We need a pressure reducing valve for our machine-tool customers. They run clamps, chucks and ejectors off one pump at up to 280 bar, and those branches have to stay at a lower pressure that a fitter can set, anywhere from 40 to 125 bar at up to 30 l/min. It has to be a layer in their valve stacks, clamped between the subplate and the directional valve by the four M5 stack bolts. It reduces P; A, B and T just pass through at the same flow. Both faces follow ISO 4401-03 (size 6), 40 mm apart. Stacks sit side by side, so keep it within 55 mm wide and 190 mm long at every setting, and under 1.4 kg.

Sometimes the load pushes back. With 5 l/min coming back from a clamp, the branch mustn't climb more than 25 bar above what was set with the clamp standing still. The return line surges to 100 bar now and then, and nothing may leak or give way. The oil is mineral, -10 to +60 °C, filtered to 20 micrometres. The fitter must be able to read the branch pressure on an ordinary gauge with an R1/4 taper thread while setting it, using ordinary keys and no more than 2 Nm with the return line under 5 bar. The setting has to stay put afterwards. If the valve sticks, they want to clean it without unbolting the stack. The type and rating should be readable from the side.

We'd make about 5,000 a year. We're a small hydraulic valve shop with a bit of foundry work, but we can't hold cores as thin as an oil way, and each valve is put together by hand at a bench.

**Design reasoning**

## What the stack asks for

The supply is 280 bar, so I take the next nominal step, 315 bar, for P, A, B and the gauge end. If the moving part sticks open, supply pressure reaches the outlet side too. For the return side I take 160 bar, which leaves room above the 100 bar surges.

The load that pushes back decides the principle. A valve that only throttles shuts, and then the trapped pressure climbs. This one needs a second path, from the branch to T.

## Choosing the principle and the spool size

| Choice | Taken | Alternative | Why it loses |
|---|---|---|---|
| Function | Three-way: throttles, then spills | Two-way | Cannot let off oil pushed back by the load |
| Operation | Spring directly on the spool | Pilot stage | Adds a second valve and a constant pilot flow to T |
| Spool | 8 mm | 6 mm | With the same 5.2 waist, 30 l/min runs at 71 m/s instead of 17 |
| | | 12 mm | 2.25 times the spring force, and more screw torque |
| Spring room | Screwed-on steel housing | Body 60 mm longer | About 1.6 kg in all, over the 1.4 kg limit |
| Body | Grey iron | Aluminium | The 10 µm spool fit would swing from about 7 to 14 µm between -10 and +60 °C |

The 8 mm spool has 50 mm² of end area, so 125 bar gives about 626 N, which a spring and a hand-turned screw can manage.

## Getting A and B past the bore

The bore runs lengthwise at mid-height, because the spring end is far too long to lie across a 55 mm stack. It passes straight under A and B. Moving it sideways to the line of P would clear them, but the M18 end cavities would then cut into the bolt holes. On the centre line, 3.7 mm of iron remains there.

So A and B each go round the bore through two slanted 5.5 mm drillings that meet beside it. B's clear the outlet gallery by 3.2 mm. T runs straight through at 6.5 mm, 3.1 mm from the bore. P enters from below through one slanted drilling and leaves upward through another, so its two ports meet only across the spool.

## Edges that shut first and spill second

At rest the spool leaves 1.1 mm open at the gallery edge. That is π × 8 × 1.1 = 28 mm², more than the 24 mm² of the drilling, so the edge is not the bottleneck.

Outlet pressure enters the hollow spool, passes a 0.8 mm jet and acts on the head. After 1.1 mm the inlet is shut. After another 0.5 mm a groove near the tail comes out of the bore and spills into the spring chamber, which drains to T through a 4 mm drilling. The 0.5 mm lap keeps supply from running straight to tank. A collar ends the stroke at 2.5 mm.

## Springs that fit the length

Two nested springs give 47.5 + 18.9 = 66 N/mm (G = 81.5 GPa), or 13 bar per millimetre. A screw travel of 9.5 mm then covers about 25 to 150 bar, which leaves room for scatter at both ends of the 40 to 125 bar range.

Half that rate would regulate more evenly. It needs twice the coils and twice the screw travel, about 40 mm more in all, which breaks the 190 mm limit.

At the worst point the springs are squeezed 12.8 mm and carry 850 N. Both wires then bear about 635 N/mm² before curvature correction. A single spring of 3.8 mm wire comes close, at about 680 N/mm² and 2 mm longer. I take the pair for the lower stress and because one still carries some load if the other breaks.

The screw pushes a sealed 24 mm plunger, so the adjusting thread stays out of the oil. The price is that 160 bar in the return line puts 7.2 kN on the plunger. With the springs, the screw, cap and housing thread must hold 8.1 kN.

## Pieces and how they are made

| Piece | Material | Process | What it asks of the shape |
|---|---|---|---|
| Body | GJL-300 | Sand cast, milled, turned, drilled, honed, ground, painted, laser-marked | 1° draft on the ends, spot faces, every oil way machined |
| Spool | 42CrMo4 | Turned, cross drilled, hardened, ground | Undercut at the collar, soft head for a thread |
| Orifice | 11SMnPb30 | Turned, drilled, broached | Pilot hole under the key socket |
| End fitting, housing, cap | C45 | Turned, flats milled, painted | Thread reliefs, lead-ins for rings |
| Spring seat, plunger | C45 | Turned, contact points hardened | Spigots for both springs |
| Springs | Spring steel | Coiled, ends ground, preset | Index 5, clear of solid |
| Nameplate | Aluminium 1050-H14 | Stamped | Holes clear of the edge |

At 5,000 a year a casting pays for its pattern and saves milling the long sides.

A neighbouring stack hides the nameplate, so the body's gauge end carries type and rating too, laser-marked through the white paint down to the dark iron. Beside the 31 mm spot face each strip is (46 - 31) / 2 - 2 = 5.5 mm wide and 38.8 mm high. That takes one upright line of 3 mm letters on each side: "NG6 REDUCING P" and "315/35-140 BAR", both 14 × 2.5 = 35 mm long.

Bought: M8 × 25 set screw, M8 thin nut, R1/4 plug, seven NBR O-rings and two drive studs.

## Putting it together at the bench

1. Screw the orifice into the spool and slide the spool in from the gauge end.
2. Fit the end fitting and the housing, each with its ring. Check that the spool moves freely.
3. Drop in the seat, both springs and the plunger with its ring.
4. Screw on the cap, then the adjusting screw and lock nut.
5. Test with the rig's own port rings, fit the plug and paint it, then add the nameplate and the four port rings.

The collar is 11 mm across and passes the M18 thread, so a stuck spool comes out at the fitting with the stack still bolted.

## Check against the brief

| Target | Verdict |
|---|---|
| 40 to 125 bar | Met by calculation: about 25 to 150, so rated 35 to 140 |
| 280 bar supply | Designed for 315; proof test to be done |
| 30 l/min | 21 m/s in the 5.5 mm ways; pressure loss to be tested |
| ISO 4401-03 faces, 40 mm apart | Met for ports, bolts and spacing, and for valves with a locating pin, which could not sit down without the blind 4 mm hole in the upper face |
| 55 mm wide | Met: 47.8 over the stud heads |
| 190 mm long | Met: 163 with the screw fully out |
| 1.4 kg | Met: about 1.15 |
| At most 25 bar rise at 5 l/min | Not shown yet for cold oil: by the springs alone, spilling starts 7 bar above shut-off and is fully open at 19, but the losses in the spool's cross holes and the drain add to that and have to be worked out at -10 °C before release; stability to be tested |
| Return surges of 100 bar | Strength and sealing designed for 160, to be tested; missed for the branch pressure, which rises with the surge (first weak spot below) |
| -10 to +60 °C, 20 µm filtering | Iron, steel and NBR suit it; the jet is 40 times the filter size; sticking to be tested |
| 2 Nm at the screw | About 1.0 at 125 bar with 5 bar in the return, plus ring drag; to be tested |
| Gauge, ordinary keys | Met: Rp1/4 port, 4 and 6 mm keys, 13 mm spanner |
| Setting stays | Lock nut; to be tested under vibration |
| Cleaned in the stack | Met |
| Readable from the side | Met by the 3 mm letters on the body's gauge end, which no neighbour covers. The nameplate alone would miss it between stacks, as a neighbour hides it; on a free side the plate is still to be tested, as its lettering is not laid out yet |
| 5,000 a year, no thin cores | Met: all oil ways machined |

Weak spots, of which I accept all but the first:

- Return pressure adds to the setting, bar for bar, so a 100 bar surge lifts a branch set to 125 bar to 225. Before release, the spring room must be made to drain to tank through a port and pipe of its own instead of into T; the port's place has to be worked out within the 55 mm width, and the customer has one more pipe to lay per valve, wide enough that 5 l/min of cold oil from a clamp stays inside the 25 bar rise.
- Outlet pressure falls by about 15 bar between shut and wide open from the springs alone; flow forces add to that.
- The spill path suits small return flows. I estimate that 20 l/min needs about 60 bar across it, still to be tested.
- The outlet drilling passes 2.2 mm from the metering edge, the thinnest iron between supply and outlet.

The model does not yet include the change due before release: its spring room still drains into T. Lettering is not drawn.

design.py (build123d, millimetres) builds the pieces and their assembly, and ends with product, the parts list, where each made piece names the folder of its shop programs. Its other words: bodies: what moves as one, the first standing still; joins: how the copies of a body hold; joints: a tree, each at 0 in the pose drawn; after: joints that move first; holds_by: the pair that keeps a setting, or hand, or load; stops: copies that meet at the end of a range; followers: pushed along until they touch; springs: their two ends; order: each copy with the way it comes from, and how far; show: about six seconds of the product at work; stands: false if it is held, hung or bolted down; mounted: what a wall, door or bench holds; comes_out: pulls right out; part_of: the larger machine; seat: steadied by a rider; yearly: how many are made in a year; spec: the ratings, loads, sizes and flows of such a product.

FILE: design.py
"""Modular pressure reducing valve, NG6, on P: direct operated, three-way, rated 35 to 140 bar."""

from math import radians, sqrt, tan

from build123d import *


# Body, about the middle of the spool bore, which runs along X
LENGTH, WIDTH, HEIGHT, CORNER, BEVEL = 65, 46, 40, 2, 0.6
END_DRAFT = WIDTH / 2 * tan(radians(1))  # 1 degree on the cast ends, from the parting at y = 0
FACE = HEIGHT / 2
# Stacking faces to ISO 4401-03 (NG6): a subplate's above, a valve's below
BOLTS = [(-21.5, 15.5), (19, 16.25), (19, -16.25), (-21.5, -15.5)]
PORTS = {"P": (0, -10.4), "T": (0, 10.4), "A": (-8.8, 0), "B": (8.7, 0)}
BOLT_D, PORT_D = 5.5, 7
PORT_DEPTH, POINT = 2, 118  # the ports' mouths, ending in the drill's point
PORT_RING, RECESS_D, RECESS_DEPTH = (8.8, 1.9), 12.4, 1.5  # bore and cord, in the lower face
PIN_AT, PIN_D, PIN_DEPTH = (11.5, -16.25), 4, 5  # blind hole in the upper face, for the locating pin of the valve above
# Both ends: spot face, ring bore and M18x1.5, with a relief at the floor; tightened to 45 Nm
SHOULDER, SPOT_D = 31.5, 31
END_RING, RING_BORE, NECK_D, NECK = (15.8, 2.4), 19.5, 15.8, 3.5
LEAD_D, LEAD_L = 21, 1.5  # the lead-in opens wider than the ring
END_THREAD, END_PITCH, NOSE = 18, 1.5, 14.5  # 10 mm engage
FLOOR, END_RELIEF_D, END_RELIEF_W = 15.5, 18.3, 2.5  # chambers at the ends of the bore; the left floor is the relief edge
BORE, GALLERY_D, GALLERY = 8, 11, (4.5, 12.5)  # outlet gallery, from the metering edge
WAY_D, WAY_DEPTH, INLET_AIM, OUTLET_AIM = 5.5, 22, (-2, 0, 0), (12, -1, 0)  # slanted drillings of P
BYPASS, BYPASS_DEPTH = {"A": (-10.5, -14, 0), "B": (10, 14, 0)}, 26.5  # the drillings of A and B meet beside the bore
TANK_D = 6.5  # T runs straight through
DRAIN_D, DRAIN_DEPTH, DRAIN_AIM = 4, 23, (-17, 7.5, -4.5)  # from the lower mouth of T to the spring chamber

# Spool, at rest; its z is the body's x. It is matched to its honed bore
SPOOL_D, STROKE, OPENING, LAP = BORE - 0.01, 2.5, 1.1, 0.5  # the inlet shuts after OPENING, the relief opens LAP later
WAIST_D, WAIST = 5.2, (-4.5, GALLERY[0] + OPENING)
SPILL_D, SPILL_W, SPILL_AT = 6, 3, OPENING + LAP - FLOOR  # relief groove, which opens all round into the spring chamber
COLLAR_D, COLLAR, COLLAR_L = 11, FLOOR + STROKE, 2
PIP_D, SPOOL_END = 8, COLLAR + 5.5
LAND_END, TAIL_D, TAIL_END, MOUTH_D = -17, 6.8, -20, 5.2  # the 90 degree mouth takes the seat's ball
HOLLOW_D, HOLLOW_END = 3.2, -15  # leads outlet pressure to the relief groove and to the orifice
WELL_D, WELL_FLOOR = 5.5, SPOOL_END - 3  # above the orifice
CROSS_HOLES = [(2.5, SPILL_AT + SPILL_W / 2), (2.5, 10), (1.5, WELL_FLOOR + 1.25)]  # in groove, gallery and well, as (diameter, z)
BALANCE_D, BALANCE_W, BALANCE_AT = 7.4, 0.6, (-9.2, -6.8, 14.5)  # balancing grooves
UNDERCUT_W = 1  # for the wheel at the collar
# Damping orifice, M5, in the spool's head
ORIFICE_D, ORIFICE_PITCH, ORIFICE_L, JET_D, JET_L = 5, 0.8, 6.5, 0.8, 2
DOG_D, DOG_L, ORIFICE_CORE, ORIFICE_TAPPED = 3.9, 2.5, 4.2, 5.25  # its dog point comes tight on the floor of its hole
KEY_AF, KEY_DEPTH, PILOT_D = 2.5, 2.5, 2.55  # its socket

# End fitting; gauge port Rp1/4 (ISO 7-1), with full crests, on which an R1/4 taper plug seals
FITTING_D, FITTING_AF, FITTING_L = 29, 27, 13
GAUGE_D, GAUGE_PITCH, GAUGE_CORE, GAUGE_TAPPED, GAUGE_DEPTH = 13.16, 1.337, 11.45, 12.5, 15
POCKET_D, POCKET_FLOOR = 12, SPOOL_END - SHOULDER  # its floor stops the spool
TAPPING_D = 2  # to the gauge
PLUG_KEY, PLUG_SUNK = 6, 1
PLUG_L = 9

# Spring housing and cap, M30x1 between them
TUBE_D, TUBE_L, TUBE_AF, FLATS_L = 30, 59.5, 27, 16.5
RELIEF_D, RELIEF_W, RELIEF_AT = 28.4, 2, 48.5
THROAT_D, ROOM_D, ROOM_FLOOR, SEAL_BORE = 11, 22, 3.5, 24
CAP_D, CAP_L, CAP_AF, CAP_HEX = 36, 19.5, 32, 8
CAP_SOCKET, CAP_PITCH, CAP_RELIEF_D = 9.5, 1, 30.3  # it ends well short of the flats
NEST_D, CAP_FLOOR = SEAL_BORE + 0.5, 12  # takes the plunger's back
CAP_WALL, CAP_AT = CAP_L - CAP_FLOOR, -SHOULDER - TUBE_L + CAP_SOCKET
TIGHT_AT = -14  # degrees at which housing and cap come tight

# Adjuster: the springs give 66 N/mm together, 13 bar for each mm of the screw, 25 to 150 bar in all
SCREW_D, SCREW_PITCH, SCREW_L, SCREW_KEY, NUT_AF, NUT_H = 8, 1.25, 25, 4, 13, 4
TRAVEL, SETTING, PRELOAD = 9.5, 8, 0.8  # screw travel, how far it stands in, and least squeeze
PLUNGER_D, PLUNGER_L, PLUNGER_BEVEL = SEAL_BORE - 0.06, 9, 0.5  # its bevel stops on the cone that leads the seat into the room
PLUNGER_RING, GROOVE_D, GROOVE_W, GROOVE_AT = (19.8, 2.4), 20.1, 3.2, -5.3
PULL_D, PULL_PITCH, PULL_CORE, PULL_TAPPED, PULL_DEPTH = 3, 0.5, 2.5, 7.5, 9.5  # blind M3 to draw the plunger out
PULL_CLEAR_D, PULL_CLEAR = 3.2, 2  # the thread starts under the hardened face
SEAT_D, SEAT_T, STEM_D = ROOM_D - 0.2, 5, 6  # its skirt guides it, and its stem ends in a ball
SEAT_AT = -SHOULDER - ROOM_FLOOR - 0.5 - SEAT_T
BREATHER_D, BREATHER_END, BREATHER_CROSS_D, BREATHER_AT = 3, -10, 2.5, -7.5  # the spring room breathes through the seat
STEP_D, STEP_L, SPIGOT_D, SPIGOT_L = 13.6, 2, 8.4, 6  # centre the two springs
SCREW_TIP = CAP_AT - CAP_FLOOR + SETTING
PLUNGER_AT = SCREW_TIP + PLUNGER_L
SEAL_DEPTH = PLUNGER_L + TRAVEL - (CAP_FLOOR - CAP_SOCKET) - PLUNGER_BEVEL - (SEAL_BORE - PLUNGER_D) / 2
OUTER_SPRING = dict(wire=3.5, outer=21, active_coils=6, fitted_length=SEAT_AT - PLUNGER_AT)
INNER_SPRING = dict(wire=2.2, outer=13.2, active_coils=9.5, fitted_length=SEAT_AT - PLUNGER_AT - 2 * STEP_L)

# Nameplate and its ISO 8746 drive studs
PLATE_L, PLATE_H, PLATE_T, PLATE_R, PLATE_Z, PLATE_HOLE = 50, 25, 0.5, 0.5, 6, 2.4
STUD_X, STUD_HEAD, STUD_RISE = (-22, 22), 3.5, 1.3
STUD_D, STUD_L, STUD_DEPTH = 2, 3, 3.6

# Turned outlines, as (diameter, z), each from its free end
NOSE_LINE = [(END_THREAD - 2, -NOSE), (END_THREAD, 1 - NOSE), (END_THREAD, 0)]
SPIGOT_LINE = [(SPIGOT_D - 2, SPIGOT_L), (SPIGOT_D, SPIGOT_L - 1), (SPIGOT_D, STEP_L),
               (STEP_D - 0.6, STEP_L), (STEP_D, STEP_L - 0.3), (STEP_D, 0)]
FITTING_FOOT = [(FITTING_AF - 0.4, 0), (FITTING_D, 0.7)]
FITTING_HEAD = [(FITTING_AF - 1, FITTING_L), (FITTING_D, FITTING_L - 1.2)]
TUBE_FOOT = [(TUBE_D - 1, 0), (TUBE_D, 0.5)]
TUBE_END = [(TUBE_D - 1.6, TUBE_L), (TUBE_D, TUBE_L - 0.8)]
TUBE_INSIDE = [(SEAL_BORE + 1, TUBE_L), (SEAL_BORE, TUBE_L - 1), (SEAL_BORE, TUBE_L - SEAL_DEPTH),
               (ROOM_D, TUBE_L - SEAL_DEPTH - (SEAL_BORE - ROOM_D) / 2), (ROOM_D, ROOM_FLOOR)]
CAP_MOUTH = [(CAP_D - 2, 0), (CAP_D, 1)]
CAP_END = [(CAP_AF - 1, CAP_L), (CAP_D, CAP_L - 1.4)]
CAP_INSIDE = [(TUBE_D + 0.6, 0), (TUBE_D, 0.3), (TUBE_D, CAP_SOCKET), (NEST_D, CAP_SOCKET), (NEST_D, CAP_FLOOR)]
BALL_AT = SEAT_AT - TAIL_END - MOUTH_D / 2 + STEM_D / sqrt(2)  # middle of the seat's ball, as it lies in the spool's mouth
STEM_LINE = [(STEM_D, BALL_AT), (STEM_D, -SEAT_T), (SEAT_D - 0.6, -SEAT_T), (SEAT_D, 0.3 - SEAT_T)]
SEAT_RIM = [(SEAT_D - 0.6, 0), (SEAT_D, -0.3)]
PLUNGER_RIM = [(PLUNGER_D - 2 * PLUNGER_BEVEL, 0), (PLUNGER_D, -PLUNGER_BEVEL)]
PLUNGER_BACK = [(PLUNGER_D - 0.6, -PLUNGER_L), (PLUNGER_D, 0.3 - PLUNGER_L)]
SPOOL_LINE = [(TAIL_D - 0.6, TAIL_END), (TAIL_D, TAIL_END + 0.3), (TAIL_D, LAND_END), (SPOOL_D - 0.6, LAND_END),
              (SPOOL_D, LAND_END + 0.8), (SPOOL_D, COLLAR), (COLLAR_D - 0.6, COLLAR), (COLLAR_D, COLLAR + 0.3)]
SPOOL_HEAD = [(PIP_D - 0.4, SPOOL_END), (PIP_D, SPOOL_END - 0.2), (PIP_D, COLLAR + COLLAR_L),
              (COLLAR_D - 0.6, COLLAR + COLLAR_L), (COLLAR_D, COLLAR + COLLAR_L - 0.3)]
ORIFICE_LINE = [(ORIFICE_D - 1, ORIFICE_L), (ORIFICE_D, ORIFICE_L - 0.5), (ORIFICE_D, 0)]
CAVITY_MOUTH = [(SPOT_D, SHOULDER), (LEAD_D, SHOULDER), (RING_BORE, SHOULDER - LEAD_L), (RING_BORE, SHOULDER - NECK), (END_THREAD, SHOULDER - NECK)]
CAVITY_LINE = [(SPOT_D, LENGTH), *CAVITY_MOUTH, (END_THREAD, FLOOR + END_RELIEF_W), (END_RELIEF_D, FLOOR + END_RELIEF_W), (END_RELIEF_D, FLOOR)]
TO_RIGHT, TO_LEFT = Rot(0, 90, 0), Rot(0, -90, 0)  # lay a piece's z along +x or -x


def turned(outline):
    """An outline revolved about Z, solid to the axis."""
    with BuildPart() as solid:
        with BuildSketch(Plane.XZ):
            Polygon((0, outline[0][1]), *[(d / 2, z) for d, z in outline], (0, outline[-1][1]), align=None)
        revolve(axis=Axis.Z)
    return solid.part


def sleeve(inner, outer, z, length):
    with BuildPart() as solid:
        with BuildSketch(Plane.XY.offset(z)):
            Circle(outer / 2)
            Circle(inner / 2, mode=Mode.SUBTRACT)
        extrude(amount=length)
    return solid.part


def point_length(d):
    return d / 2 / tan(radians(POINT / 2))


def drilled(at, along, d, depth):
    """What a twist drill takes out, depth to its tip."""
    return Plane(at, z_dir=along).location * turned([(d, -d), (d, depth - point_length(d)), (0, depth)])


def slants():
    """The seven slanted oil ways, as (mouth, direction, diameter, depth)."""
    ways = [("P", -FACE, INLET_AIM, WAY_D, WAY_DEPTH), ("P", FACE, OUTLET_AIM, WAY_D, WAY_DEPTH)]
    ways += [(port, z, aim, WAY_D, BYPASS_DEPTH) for port, aim in BYPASS.items() for z in (-FACE, FACE)]
    ways += [("T", RECESS_DEPTH - FACE, DRAIN_AIM, DRAIN_D, DRAIN_DEPTH)]
    return [(mouth := Vector(*PORTS[port], z), (Vector(aim) - mouth).normalized(), d, depth) for port, z, aim, d, depth in ways]


def make_block(length, height):
    """The body's cast outline."""
    side = length / 2 - END_DRAFT
    with BuildPart() as block:
        with BuildSketch() as plan:
            Polygon((length / 2, 0), (side, WIDTH / 2), (-side, WIDTH / 2), (-length / 2, 0), (-side, -WIDTH / 2), (side, -WIDTH / 2), align=None)
            fillet([v for v in plan.vertices() if abs(v.Y) > 1], CORNER)
        extrude(amount=height / 2, both=True)
    return block.part


def make_body():
    with BuildPart() as body:
        add(make_block(LENGTH, HEIGHT))
        chamfer(body.edges().filter_by(Plane.XY), BEVEL)
        with Locations(*BOLTS):
            Hole(BOLT_D / 2)
        with Locations(PORTS["T"]):
            Hole(TANK_D / 2)
        with BuildSketch(Plane.XY.offset(-FACE)):
            with Locations(*PORTS.values()):
                Circle(RECESS_D / 2)
        extrude(amount=RECESS_DEPTH, mode=Mode.SUBTRACT)
        for port in PORTS.values():
            for side in (1, -1):
                add(drilled((*port, side * FACE), (0, 0, -side), PORT_D, PORT_DEPTH + point_length(PORT_D)), mode=Mode.SUBTRACT)
        add(drilled((*PIN_AT, FACE), (0, 0, -1), PIN_D, PIN_DEPTH + point_length(PIN_D)), mode=Mode.SUBTRACT)
        with Locations(TO_RIGHT, TO_LEFT):
            add(turned(CAVITY_LINE), mode=Mode.SUBTRACT)
        with Locations(TO_RIGHT):
            Hole(BORE / 2)
            add(turned([(GALLERY_D, x) for x in GALLERY]), mode=Mode.SUBTRACT)
        for way in slants():
            add(drilled(*way), mode=Mode.SUBTRACT)
        for x in STUD_X:
            add(drilled((x, -WIDTH / 2, PLATE_Z), (0, 1, 0), STUD_D, STUD_DEPTH), mode=Mode.SUBTRACT)
    return body.part


def make_spool():
    with BuildPart() as spool:
        add(turned(SPOOL_LINE + SPOOL_HEAD[::-1]))
        add(sleeve(WAIST_D, COLLAR_D, WAIST[0], WAIST[1] - WAIST[0]), mode=Mode.SUBTRACT)
        add(sleeve(SPILL_D, COLLAR_D, SPILL_AT, SPILL_W), mode=Mode.SUBTRACT)
        add(sleeve(BALANCE_D, COLLAR_D, COLLAR - UNDERCUT_W, UNDERCUT_W), mode=Mode.SUBTRACT)
        with Locations(*[(0, 0, z) for z in BALANCE_AT]):
            add(sleeve(BALANCE_D, COLLAR_D, 0, BALANCE_W), mode=Mode.SUBTRACT)
        add(turned([(MOUTH_D, TAIL_END), (0, TAIL_END + MOUTH_D / 2)]), mode=Mode.SUBTRACT)
        add(drilled((0, 0, SPOOL_END), (0, 0, -1), HOLLOW_D, SPOOL_END - HOLLOW_END), mode=Mode.SUBTRACT)
        add(turned([(WELL_D, SPOOL_END), (WELL_D, WELL_FLOOR)]), mode=Mode.SUBTRACT)
        with Locations((0, 0, WELL_FLOOR)):
            CounterBoreHole(ORIFICE_CORE / 2, ORIFICE_D / 2, ORIFICE_TAPPED, ORIFICE_L)
        for d, z in CROSS_HOLES:
            with Locations(Pos(0, 0, z) * Rot(90, 0, 0)):
                Hole(d / 2)
    return spool.part


def make_orifice():
    with BuildPart() as orifice:
        add(turned(ORIFICE_LINE))
        add(sleeve(DOG_D, 2 * ORIFICE_D, 0, DOG_L), mode=Mode.SUBTRACT)
        Hole(JET_D / 2)
        add(drilled((0, 0, ORIFICE_L), (0, 0, -1), PILOT_D, ORIFICE_L - JET_L), mode=Mode.SUBTRACT)
        with BuildSketch(Plane.XY.offset(ORIFICE_L)):
            RegularPolygon(KEY_AF / 2, 6, major_radius=False)
        extrude(amount=-KEY_DEPTH, mode=Mode.SUBTRACT)
    return orifice.part


def make_fitting():
    with BuildPart() as fitting:
        add(turned(NOSE_LINE + FITTING_FOOT + FITTING_HEAD[::-1]))
        with BuildSketch():
            RegularPolygon(FITTING_AF / 2, 6, major_radius=False, rotation=90)
        extrude(amount=NOSE, both=True, mode=Mode.INTERSECT)
        add(sleeve(NECK_D, FITTING_D, -NECK, NECK), mode=Mode.SUBTRACT)
        add(turned([(POCKET_D, -NOSE), (POCKET_D, POCKET_FLOOR)]), mode=Mode.SUBTRACT)
        with Locations((0, 0, FITTING_L)):
            CounterSinkHole(GAUGE_D / 2, GAUGE_D / 2 + 0.5, GAUGE_TAPPED, counter_sink_angle=90)
        add(turned([(GAUGE_CORE, FITTING_L), (GAUGE_CORE, FITTING_L - GAUGE_DEPTH)]), mode=Mode.SUBTRACT)
        Hole(TAPPING_D / 2)
    return fitting.part


def make_housing():
    with BuildPart() as housing:
        add(turned(NOSE_LINE + TUBE_FOOT + TUBE_END[::-1]))
        add(sleeve(NECK_D, CAP_D, -NECK, NECK), mode=Mode.SUBTRACT)
        add(sleeve(RELIEF_D, CAP_D, RELIEF_AT, RELIEF_W), mode=Mode.SUBTRACT)
        add(turned(TUBE_INSIDE), mode=Mode.SUBTRACT)
        Hole(THROAT_D / 2)
        with BuildSketch():  # spanner flats
            with GridLocations(0, TUBE_AF + TUBE_D, 1, 2):
                Rectangle(TUBE_D, TUBE_D)
        extrude(amount=FLATS_L, mode=Mode.SUBTRACT)
    return housing.part


def make_cap():
    with BuildPart() as cap:
        add(turned(CAP_MOUTH + CAP_END[::-1]))
        with BuildSketch(Plane.XY.offset(CAP_L)):
            Circle(CAP_D)
            RegularPolygon(CAP_AF / 2, 6, major_radius=False, rotation=90, mode=Mode.SUBTRACT)
        extrude(amount=-CAP_HEX, mode=Mode.SUBTRACT)
        add(turned(CAP_INSIDE), mode=Mode.SUBTRACT)
        add(turned([(CAP_RELIEF_D, CAP_SOCKET - RELIEF_W), (CAP_RELIEF_D, CAP_SOCKET)]), mode=Mode.SUBTRACT)
        Hole(SCREW_D / 2)
    return cap.part


def make_seat():
    with BuildPart() as seat:
        add(turned(SPIGOT_LINE + SEAT_RIM + STEM_LINE[::-1]))
        with Locations((0, 0, BALL_AT)):
            Sphere(STEM_D / 2, arc_size2=0, align=(Align.CENTER, Align.CENTER, Align.MAX))
        add(drilled((0, 0, SPIGOT_L), (0, 0, -1), BREATHER_D, SPIGOT_L - BREATHER_END), mode=Mode.SUBTRACT)
        with Locations(Pos(0, 0, BREATHER_AT) * Rot(90, 0, 0)):
            Hole(BREATHER_CROSS_D / 2)
    return seat.part


def make_plunger():
    with BuildPart() as plunger:
        add(turned(SPIGOT_LINE + PLUNGER_RIM + PLUNGER_BACK[::-1]))
        add(sleeve(GROOVE_D, CAP_D, GROOVE_AT, GROOVE_W), mode=Mode.SUBTRACT)
        for d, depth in ((PULL_CORE, PULL_DEPTH), (PULL_CLEAR_D, PULL_CLEAR + point_length(PULL_CLEAR_D))):
            add(drilled((0, 0, -PLUNGER_L), (0, 0, 1), d, depth), mode=Mode.SUBTRACT)
        add(turned([(PULL_D, -PLUNGER_L), (PULL_D, PULL_TAPPED - PLUNGER_L)]), mode=Mode.SUBTRACT)
    return plunger.part


def make_spring(sizes):
    return sleeve(sizes["outer"] - 2 * sizes["wire"], sizes["outer"], 0, sizes["fitted_length"])


def make_nameplate():
    with BuildPart() as plate:
        with BuildSketch():
            RectangleRounded(PLATE_L, PLATE_H, PLATE_R)
            with Locations(*[(x, 0) for x in STUD_X]):
                Circle(PLATE_HOLE / 2, mode=Mode.SUBTRACT)
        extrude(amount=PLATE_T)
    return plate.part


def make_stud():
    with BuildPart() as stud:
        with BuildSketch(Plane.XZ):
            with BuildLine():
                Polyline((STUD_HEAD / 2, 0), (STUD_D / 2, 0), (STUD_D / 2, -STUD_L), (0, -STUD_L), (0, STUD_RISE))
                TangentArc((0, STUD_RISE), (STUD_HEAD / 2, 0), tangent=(1, 0))
            make_face()
        revolve(axis=Axis.Z)
    return stud.part


def make_socket_screw(d, length, key):
    with BuildPart() as screw:
        Cylinder(d / 2, length, align=(Align.CENTER, Align.CENTER, Align.MAX))
        chamfer(screw.edges().filter_by(GeomType.CIRCLE), 0.6)
        with BuildSketch():
            RegularPolygon(key / 2, 6, major_radius=False)
        extrude(amount=-5, mode=Mode.SUBTRACT)
    return screw.part


def make_nut():
    with BuildPart() as nut:
        add(turned([(NUT_AF, 0), (NUT_AF + 2, 0.6), (NUT_AF + 2, NUT_H - 0.6), (NUT_AF, NUT_H)]))
        with BuildSketch():
            RegularPolygon(NUT_AF / 2, 6, major_radius=False)
        extrude(amount=NUT_H, mode=Mode.INTERSECT)
        Hole(SCREW_D / 2)
    return nut.part


def make_ring(bore, cord):
    with BuildPart() as ring:
        Torus((bore + cord) / 2, cord / 2)
    return ring.part


AXIS_Z = FACE + PORT_RING[1] - RECESS_DEPTH  # unbolted, the valve stands on its port rings


def right(x):
    return Pos(x, 0, AXIS_Z) * TO_RIGHT


def left(x, turn=0):
    return Pos(x, 0, AXIS_Z) * Rot(turn, 0, 0) * TO_LEFT


def front(x, out):
    return Pos(x, -WIDTH / 2 - out, AXIS_Z + PLATE_Z) * Rot(90, 0, 0)


if __name__ == "__main__":
    end_ring, port_ring, stud = make_ring(*END_RING), make_ring(*PORT_RING), make_stud()
    assembly = Compound(children=[
        Pos(0, 0, AXIS_Z) * make_body(),  # Body-1
        right(0) * make_spool(),  # Spool-1
        right(WELL_FLOOR - ORIFICE_L) * make_orifice(),  # Orifice-1
        right(SHOULDER) * make_fitting(),  # End fitting-1
        right(SHOULDER + FITTING_L - PLUG_SUNK) * make_socket_screw(GAUGE_D, PLUG_L, PLUG_KEY),  # Gauge plug-1
        left(-SHOULDER, TIGHT_AT) * make_housing(),  # Spring housing-1
        *[right(side * (SHOULDER - NECK / 2)) * end_ring for side in (1, -1)],  # End ring
        left(SEAT_AT) * make_seat(),  # Spring seat-1
        left(SEAT_AT) * make_spring(OUTER_SPRING),  # Outer spring-1
        left(SEAT_AT - STEP_L) * make_spring(INNER_SPRING),  # Inner spring-1
        right(PLUNGER_AT) * make_plunger(),  # Plunger-1
        right(PLUNGER_AT + GROOVE_AT + GROOVE_W / 2) * make_ring(*PLUNGER_RING),  # Plunger ring-1
        left(CAP_AT, TIGHT_AT) * make_cap(),  # Cap-1
        left(SCREW_TIP - SCREW_L) * make_socket_screw(SCREW_D, SCREW_L, SCREW_KEY),  # Adjusting screw-1
        left(CAP_AT - CAP_L) * make_nut(),  # Lock nut-1
        *[Pos(*at, PORT_RING[1] / 2) * port_ring for at in PORTS.values()],  # Port ring
        front(0, 0) * make_nameplate(),  # Nameplate-1
        *[front(x, PLATE_T) * stud for x in STUD_X],  # Drive stud
    ])


def on_axis(x):
    return [x, 0, AXIS_Z]


def thread(male, d, pitch, start, end):
    return {"male": male, "d": d, "pitch": pitch, "from": [0, 0, start], "to": [0, 0, end]}


def port_mouth(port, side):
    """A point just inside a port of the upper (1) or lower (-1) face."""
    return [*PORTS[port], AXIS_Z + side * (FACE - 1)]


def put(copy, side, travel):
    return {"put": [copy], "from": [side, 0, 0], "travel": travel}


PER_MM = 360 / SCREW_PITCH  # degrees of the screw for one mm
SCREW_OUT, SCREW_IN, NUT_OFF = SETTING * PER_MM, (SETTING - TRAVEL) * PER_MM, 900
NOSE_THREAD = thread(True, END_THREAD, END_PITCH, -NOSE, -NECK)
PORT_RINGS = [f"Port ring-{n + 1}" for n in range(len(PORTS))]
STEEL, WHITE, OIL = "steel C45", "white paint", "mineral oil"

product = {
    "name": "Modular pressure reducing valve NG6",
    "yearly": 5000,
    "pieces": {
        # Only the sides and ends are painted: both stacking faces stay bare ground iron
        # Type and rating are laser-marked through the paint of the gauge end, which is not drawn
        "Body": {"folder": "body", "material": "cast iron GJL-300", "finish": WHITE, "inside": "cast iron", "threads": [
            {"male": False, "d": END_THREAD, "pitch": END_PITCH, "from": [side * (SHOULDER - NECK), 0, 0], "to": [side * (FLOOR + END_RELIEF_W), 0, 0]} for side in (1, -1)]},
        "Spool": {"folder": "spool", "material": "alloy steel 42CrMo4", "finish": "steel", "threads": [
            thread(False, ORIFICE_D, ORIFICE_PITCH, WELL_FLOOR, WELL_FLOOR - ORIFICE_TAPPED)]},
        "Orifice": {"folder": "orifice", "material": "free-cutting steel 11SMnPb30", "finish": "steel", "threads": [thread(True, ORIFICE_D, ORIFICE_PITCH, ORIFICE_L, DOG_L)]},
        "End fitting": {"folder": "fitting", "material": STEEL, "finish": WHITE, "threads": [
            NOSE_THREAD, thread(False, GAUGE_D, GAUGE_PITCH, FITTING_L, FITTING_L - GAUGE_TAPPED)]},
        "Spring housing": {"folder": "housing", "material": STEEL, "finish": WHITE, "threads": [
            NOSE_THREAD, thread(True, TUBE_D, CAP_PITCH, TUBE_L, RELIEF_AT + RELIEF_W)]},
        "Cap": {"folder": "cap", "material": STEEL, "finish": WHITE, "threads": [
            thread(False, TUBE_D, CAP_PITCH, 0, CAP_SOCKET - RELIEF_W), thread(False, SCREW_D, SCREW_PITCH, CAP_L, CAP_FLOOR)]},
        "Spring seat": {"folder": "seat", "material": STEEL, "finish": "steel"},
        "Plunger": {"folder": "plunger", "material": STEEL, "finish": "steel", "threads": [
            thread(False, PULL_D, PULL_PITCH, PULL_CLEAR - PLUNGER_L, PULL_TAPPED - PLUNGER_L)]},
        # Oil-tempered wire, ends closed and ground, shot peened, preset and phosphated, the two wound with opposite hands
        "Outer spring": {"folder": "outer_spring", "material": "spring steel", "finish": "blackened steel"},
        "Inner spring": {"folder": "inner_spring", "material": "spring steel", "finish": "blackened steel"},
        "Nameplate": {"folder": "nameplate", "material": "aluminium 1050-H14", "finish": "aluminium"},
        "Adjusting screw": {"bought": f"ISO4026 M{SCREW_D}x{SCREW_L}"},
        "Lock nut": {"bought": f"ISO4035 M{SCREW_D}"},
        # Its 1:16 taper wedges it tight but is drawn plain, and it is painted after fitting
        "Gauge plug": {"bought": "hexagon socket pipe plug R1/4, sealant coated", "material": "steel", "finish": WHITE, "grams": 8,
                       "threads": [thread(True, GAUGE_D, GAUGE_PITCH, 0, -PLUG_L)]},
        "Drive stud": {"bought": "round head grooved stud ISO 8746 2x3", "material": "steel", "finish": "nickel", "grams": 0.1},
        # All rings are 90 Shore A, drawn unsqueezed
        **{name: {"bought": "ORING %gx%g" % size, "material": "rubber NBR"}
           for name, size in (("End ring", END_RING), ("Plunger ring", PLUNGER_RING), ("Port ring", PORT_RING))},
    },
    "bodies": {"frame": ["Body-1"], "spool": ["Spool-1", "Orifice-1"], "seat": ["Spring seat-1"], "plunger": ["Plunger-1", "Plunger ring-1"],
               "screw": ["Adjusting screw-1"], "nut": ["Lock nut-1"]},
    # The studs grip by their grooves, drawn plain; the port rings only cling in their recesses until the stack clamps them
    "joins": [[copy, "Body-1", "press"] for copy in ("Drive stud-1", "Drive stud-2", *PORT_RINGS)],
    "joints": [
        {"name": "spool", "type": "slide", "on": "frame", "moves": "spool", "at": on_axis(0), "axis": [-1, 0, 0], "range": [0, STROKE], "holds_by": "load"},
        {"name": "seat", "type": "slide", "on": "frame", "moves": "seat", "at": on_axis(SEAT_AT), "axis": [-1, 0, 0], "range": [0, STROKE]},
        {"name": "plunger", "type": "slide", "on": "frame", "moves": "plunger", "at": on_axis(PLUNGER_AT), "axis": [1, 0, 0], "range": [-SETTING, TRAVEL - SETTING]},
        # The screw sets the pressure from SCREW_IN to SCREW_OUT; CAP_WALL further it is off its thread and is drawn away by hand
        {"name": "adjust", "type": "screw", "on": "frame", "moves": "screw", "at": on_axis(SCREW_TIP), "axis": [-1, 0, 0], "pitch": SCREW_PITCH,
         "range": [SCREW_IN, (SCREW_L + 1) * PER_MM], "after": {"lock": NUT_OFF}, "holds_by": ["Lock nut-1", "Cap-1"], "comes_out": True},
        {"name": "lock", "type": "screw", "on": "screw", "moves": "nut", "at": on_axis(CAP_AT - CAP_L), "axis": [-1, 0, 0], "pitch": SCREW_PITCH,
         "range": [0, (SCREW_L - CAP_WALL - SETTING + 1) * PER_MM], "comes_out": True},
    ],
    "stops": [
        {"joint": "spool", "at": 0, "between": ["Spool-1", "End fitting-1"]},
        {"joint": "spool", "at": STROKE, "between": ["Spool-1", "Body-1"]},
        {"joint": "plunger", "at": -SETTING, "between": ["Plunger-1", "Cap-1"]},
        {"joint": "plunger", "at": TRAVEL - SETTING, "between": ["Plunger-1", "Spring housing-1"]},
        {"joint": "lock", "at": 0, "between": ["Lock nut-1", "Cap-1"]},
    ],
    "followers": [{"joint": "seat", "between": ["Spring seat-1", "Spool-1"], "toward": -1},
                  {"joint": "plunger", "between": ["Plunger-1", "Adjusting screw-1"], "toward": -1}],
    "springs": [{"copy": copy, "from": ["seat", on_axis(SEAT_AT - step)], "to": ["plunger", on_axis(PLUNGER_AT + step)]}
                for copy, step in (("Outer spring-1", 0), ("Inner spring-1", STEP_L))],
    "order": [
        {"put": ["Body-1"]},
        {"group": "spool", "steps": [{"put": ["Spool-1"]}, put("Orifice-1", 1, 15)]}, put("@spool", 1, 60),
        {"group": "fitting", "steps": [{"put": ["End fitting-1"]}, put("End ring-1", -1, 18)]}, put("@fitting", 1, 20),
        {"group": "housing", "steps": [{"put": ["Spring housing-1"]}, put("End ring-2", 1, 18)]}, put("@housing", -1, 20),
        put("Spring seat-1", -1, 80), put("Inner spring-1", -1, 60), put("Outer spring-1", -1, 60),
        {"group": "plunger", "steps": [{"put": ["Plunger-1"]}, put("Plunger ring-1", -1, 10)]}, put("@plunger", -1, 25),
        put("Cap-1", -1, 20), put("Adjusting screw-1", -1, 20), put("Lock nut-1", -1, 15), put("Gauge plug-1", 1, 15),
        {"put": ["Nameplate-1"], "from": [0, -1, 0], "travel": 10},
        {"put": ["Drive stud-1", "Drive stud-2"], "from": [0, -1, 0], "travel": 10},
        {"put": PORT_RINGS, "from": [0, 0, -1], "travel": 10},
    ],
    "show": [
        {"move": {"lock": NUT_OFF}, "seconds": 0.8},
        {"move": {"adjust": SCREW_OUT}, "seconds": 1.6},
        {"move": {"spool": STROKE}, "seconds": 0.6},
        {"move": {"spool": 0}, "seconds": 0.6},
        {"move": {"adjust": 0}, "seconds": 1.6},
        {"move": {"lock": 0}, "seconds": 0.8},
    ],
    "stands": False, "mounted": ["Body-1"], "part_of": "hydraulic valve stack",
    "spec": {
        "size": [SHOULDER + FITTING_L - SCREW_TIP + SCREW_L, WIDTH + PLATE_T + STUD_RISE, AXIS_Z + FACE], "grams": 1150,
        "mates": [["Body-1", "NG6 subplate", [0, 0, AXIS_Z + FACE], [0, 0, 1]],
                  ["Body-1", "NG6 valve", [0, 0, AXIS_Z - FACE], [0, 0, -1]],
                  ["End fitting-1", "Rp1/4 port"]],
        "loads": [{"in": "Body-1", "bar": 315}, {"in": "End fitting-1", "bar": 315}, {"in": "Spring housing-1", "bar": 160}],
        "work": [{"drive": "adjust", "by": "hand", "out": "plunger", "travel": TRAVEL, "newtons": 750}],
        "flows": [
            {"of": OIL, "bar": 315, "in": port_mouth("P", -1), "out": port_mouth("P", 1), "open": {"spool": 0}, "shut": {"spool": STROKE}, "bore": 5},
            {"of": OIL, "bar": 150, "in": port_mouth("P", 1), "out": port_mouth("T", -1), "open": {"spool": STROKE}, "shut": {"spool": 0}, "bore": 3},
            *[{"of": OIL, "bar": bar, "in": port_mouth(port, -1), "out": port_mouth(port, 1), "bore": 5} for port, bar in (("A", 315), ("B", 315), ("T", 160))],
        ],
    },
}
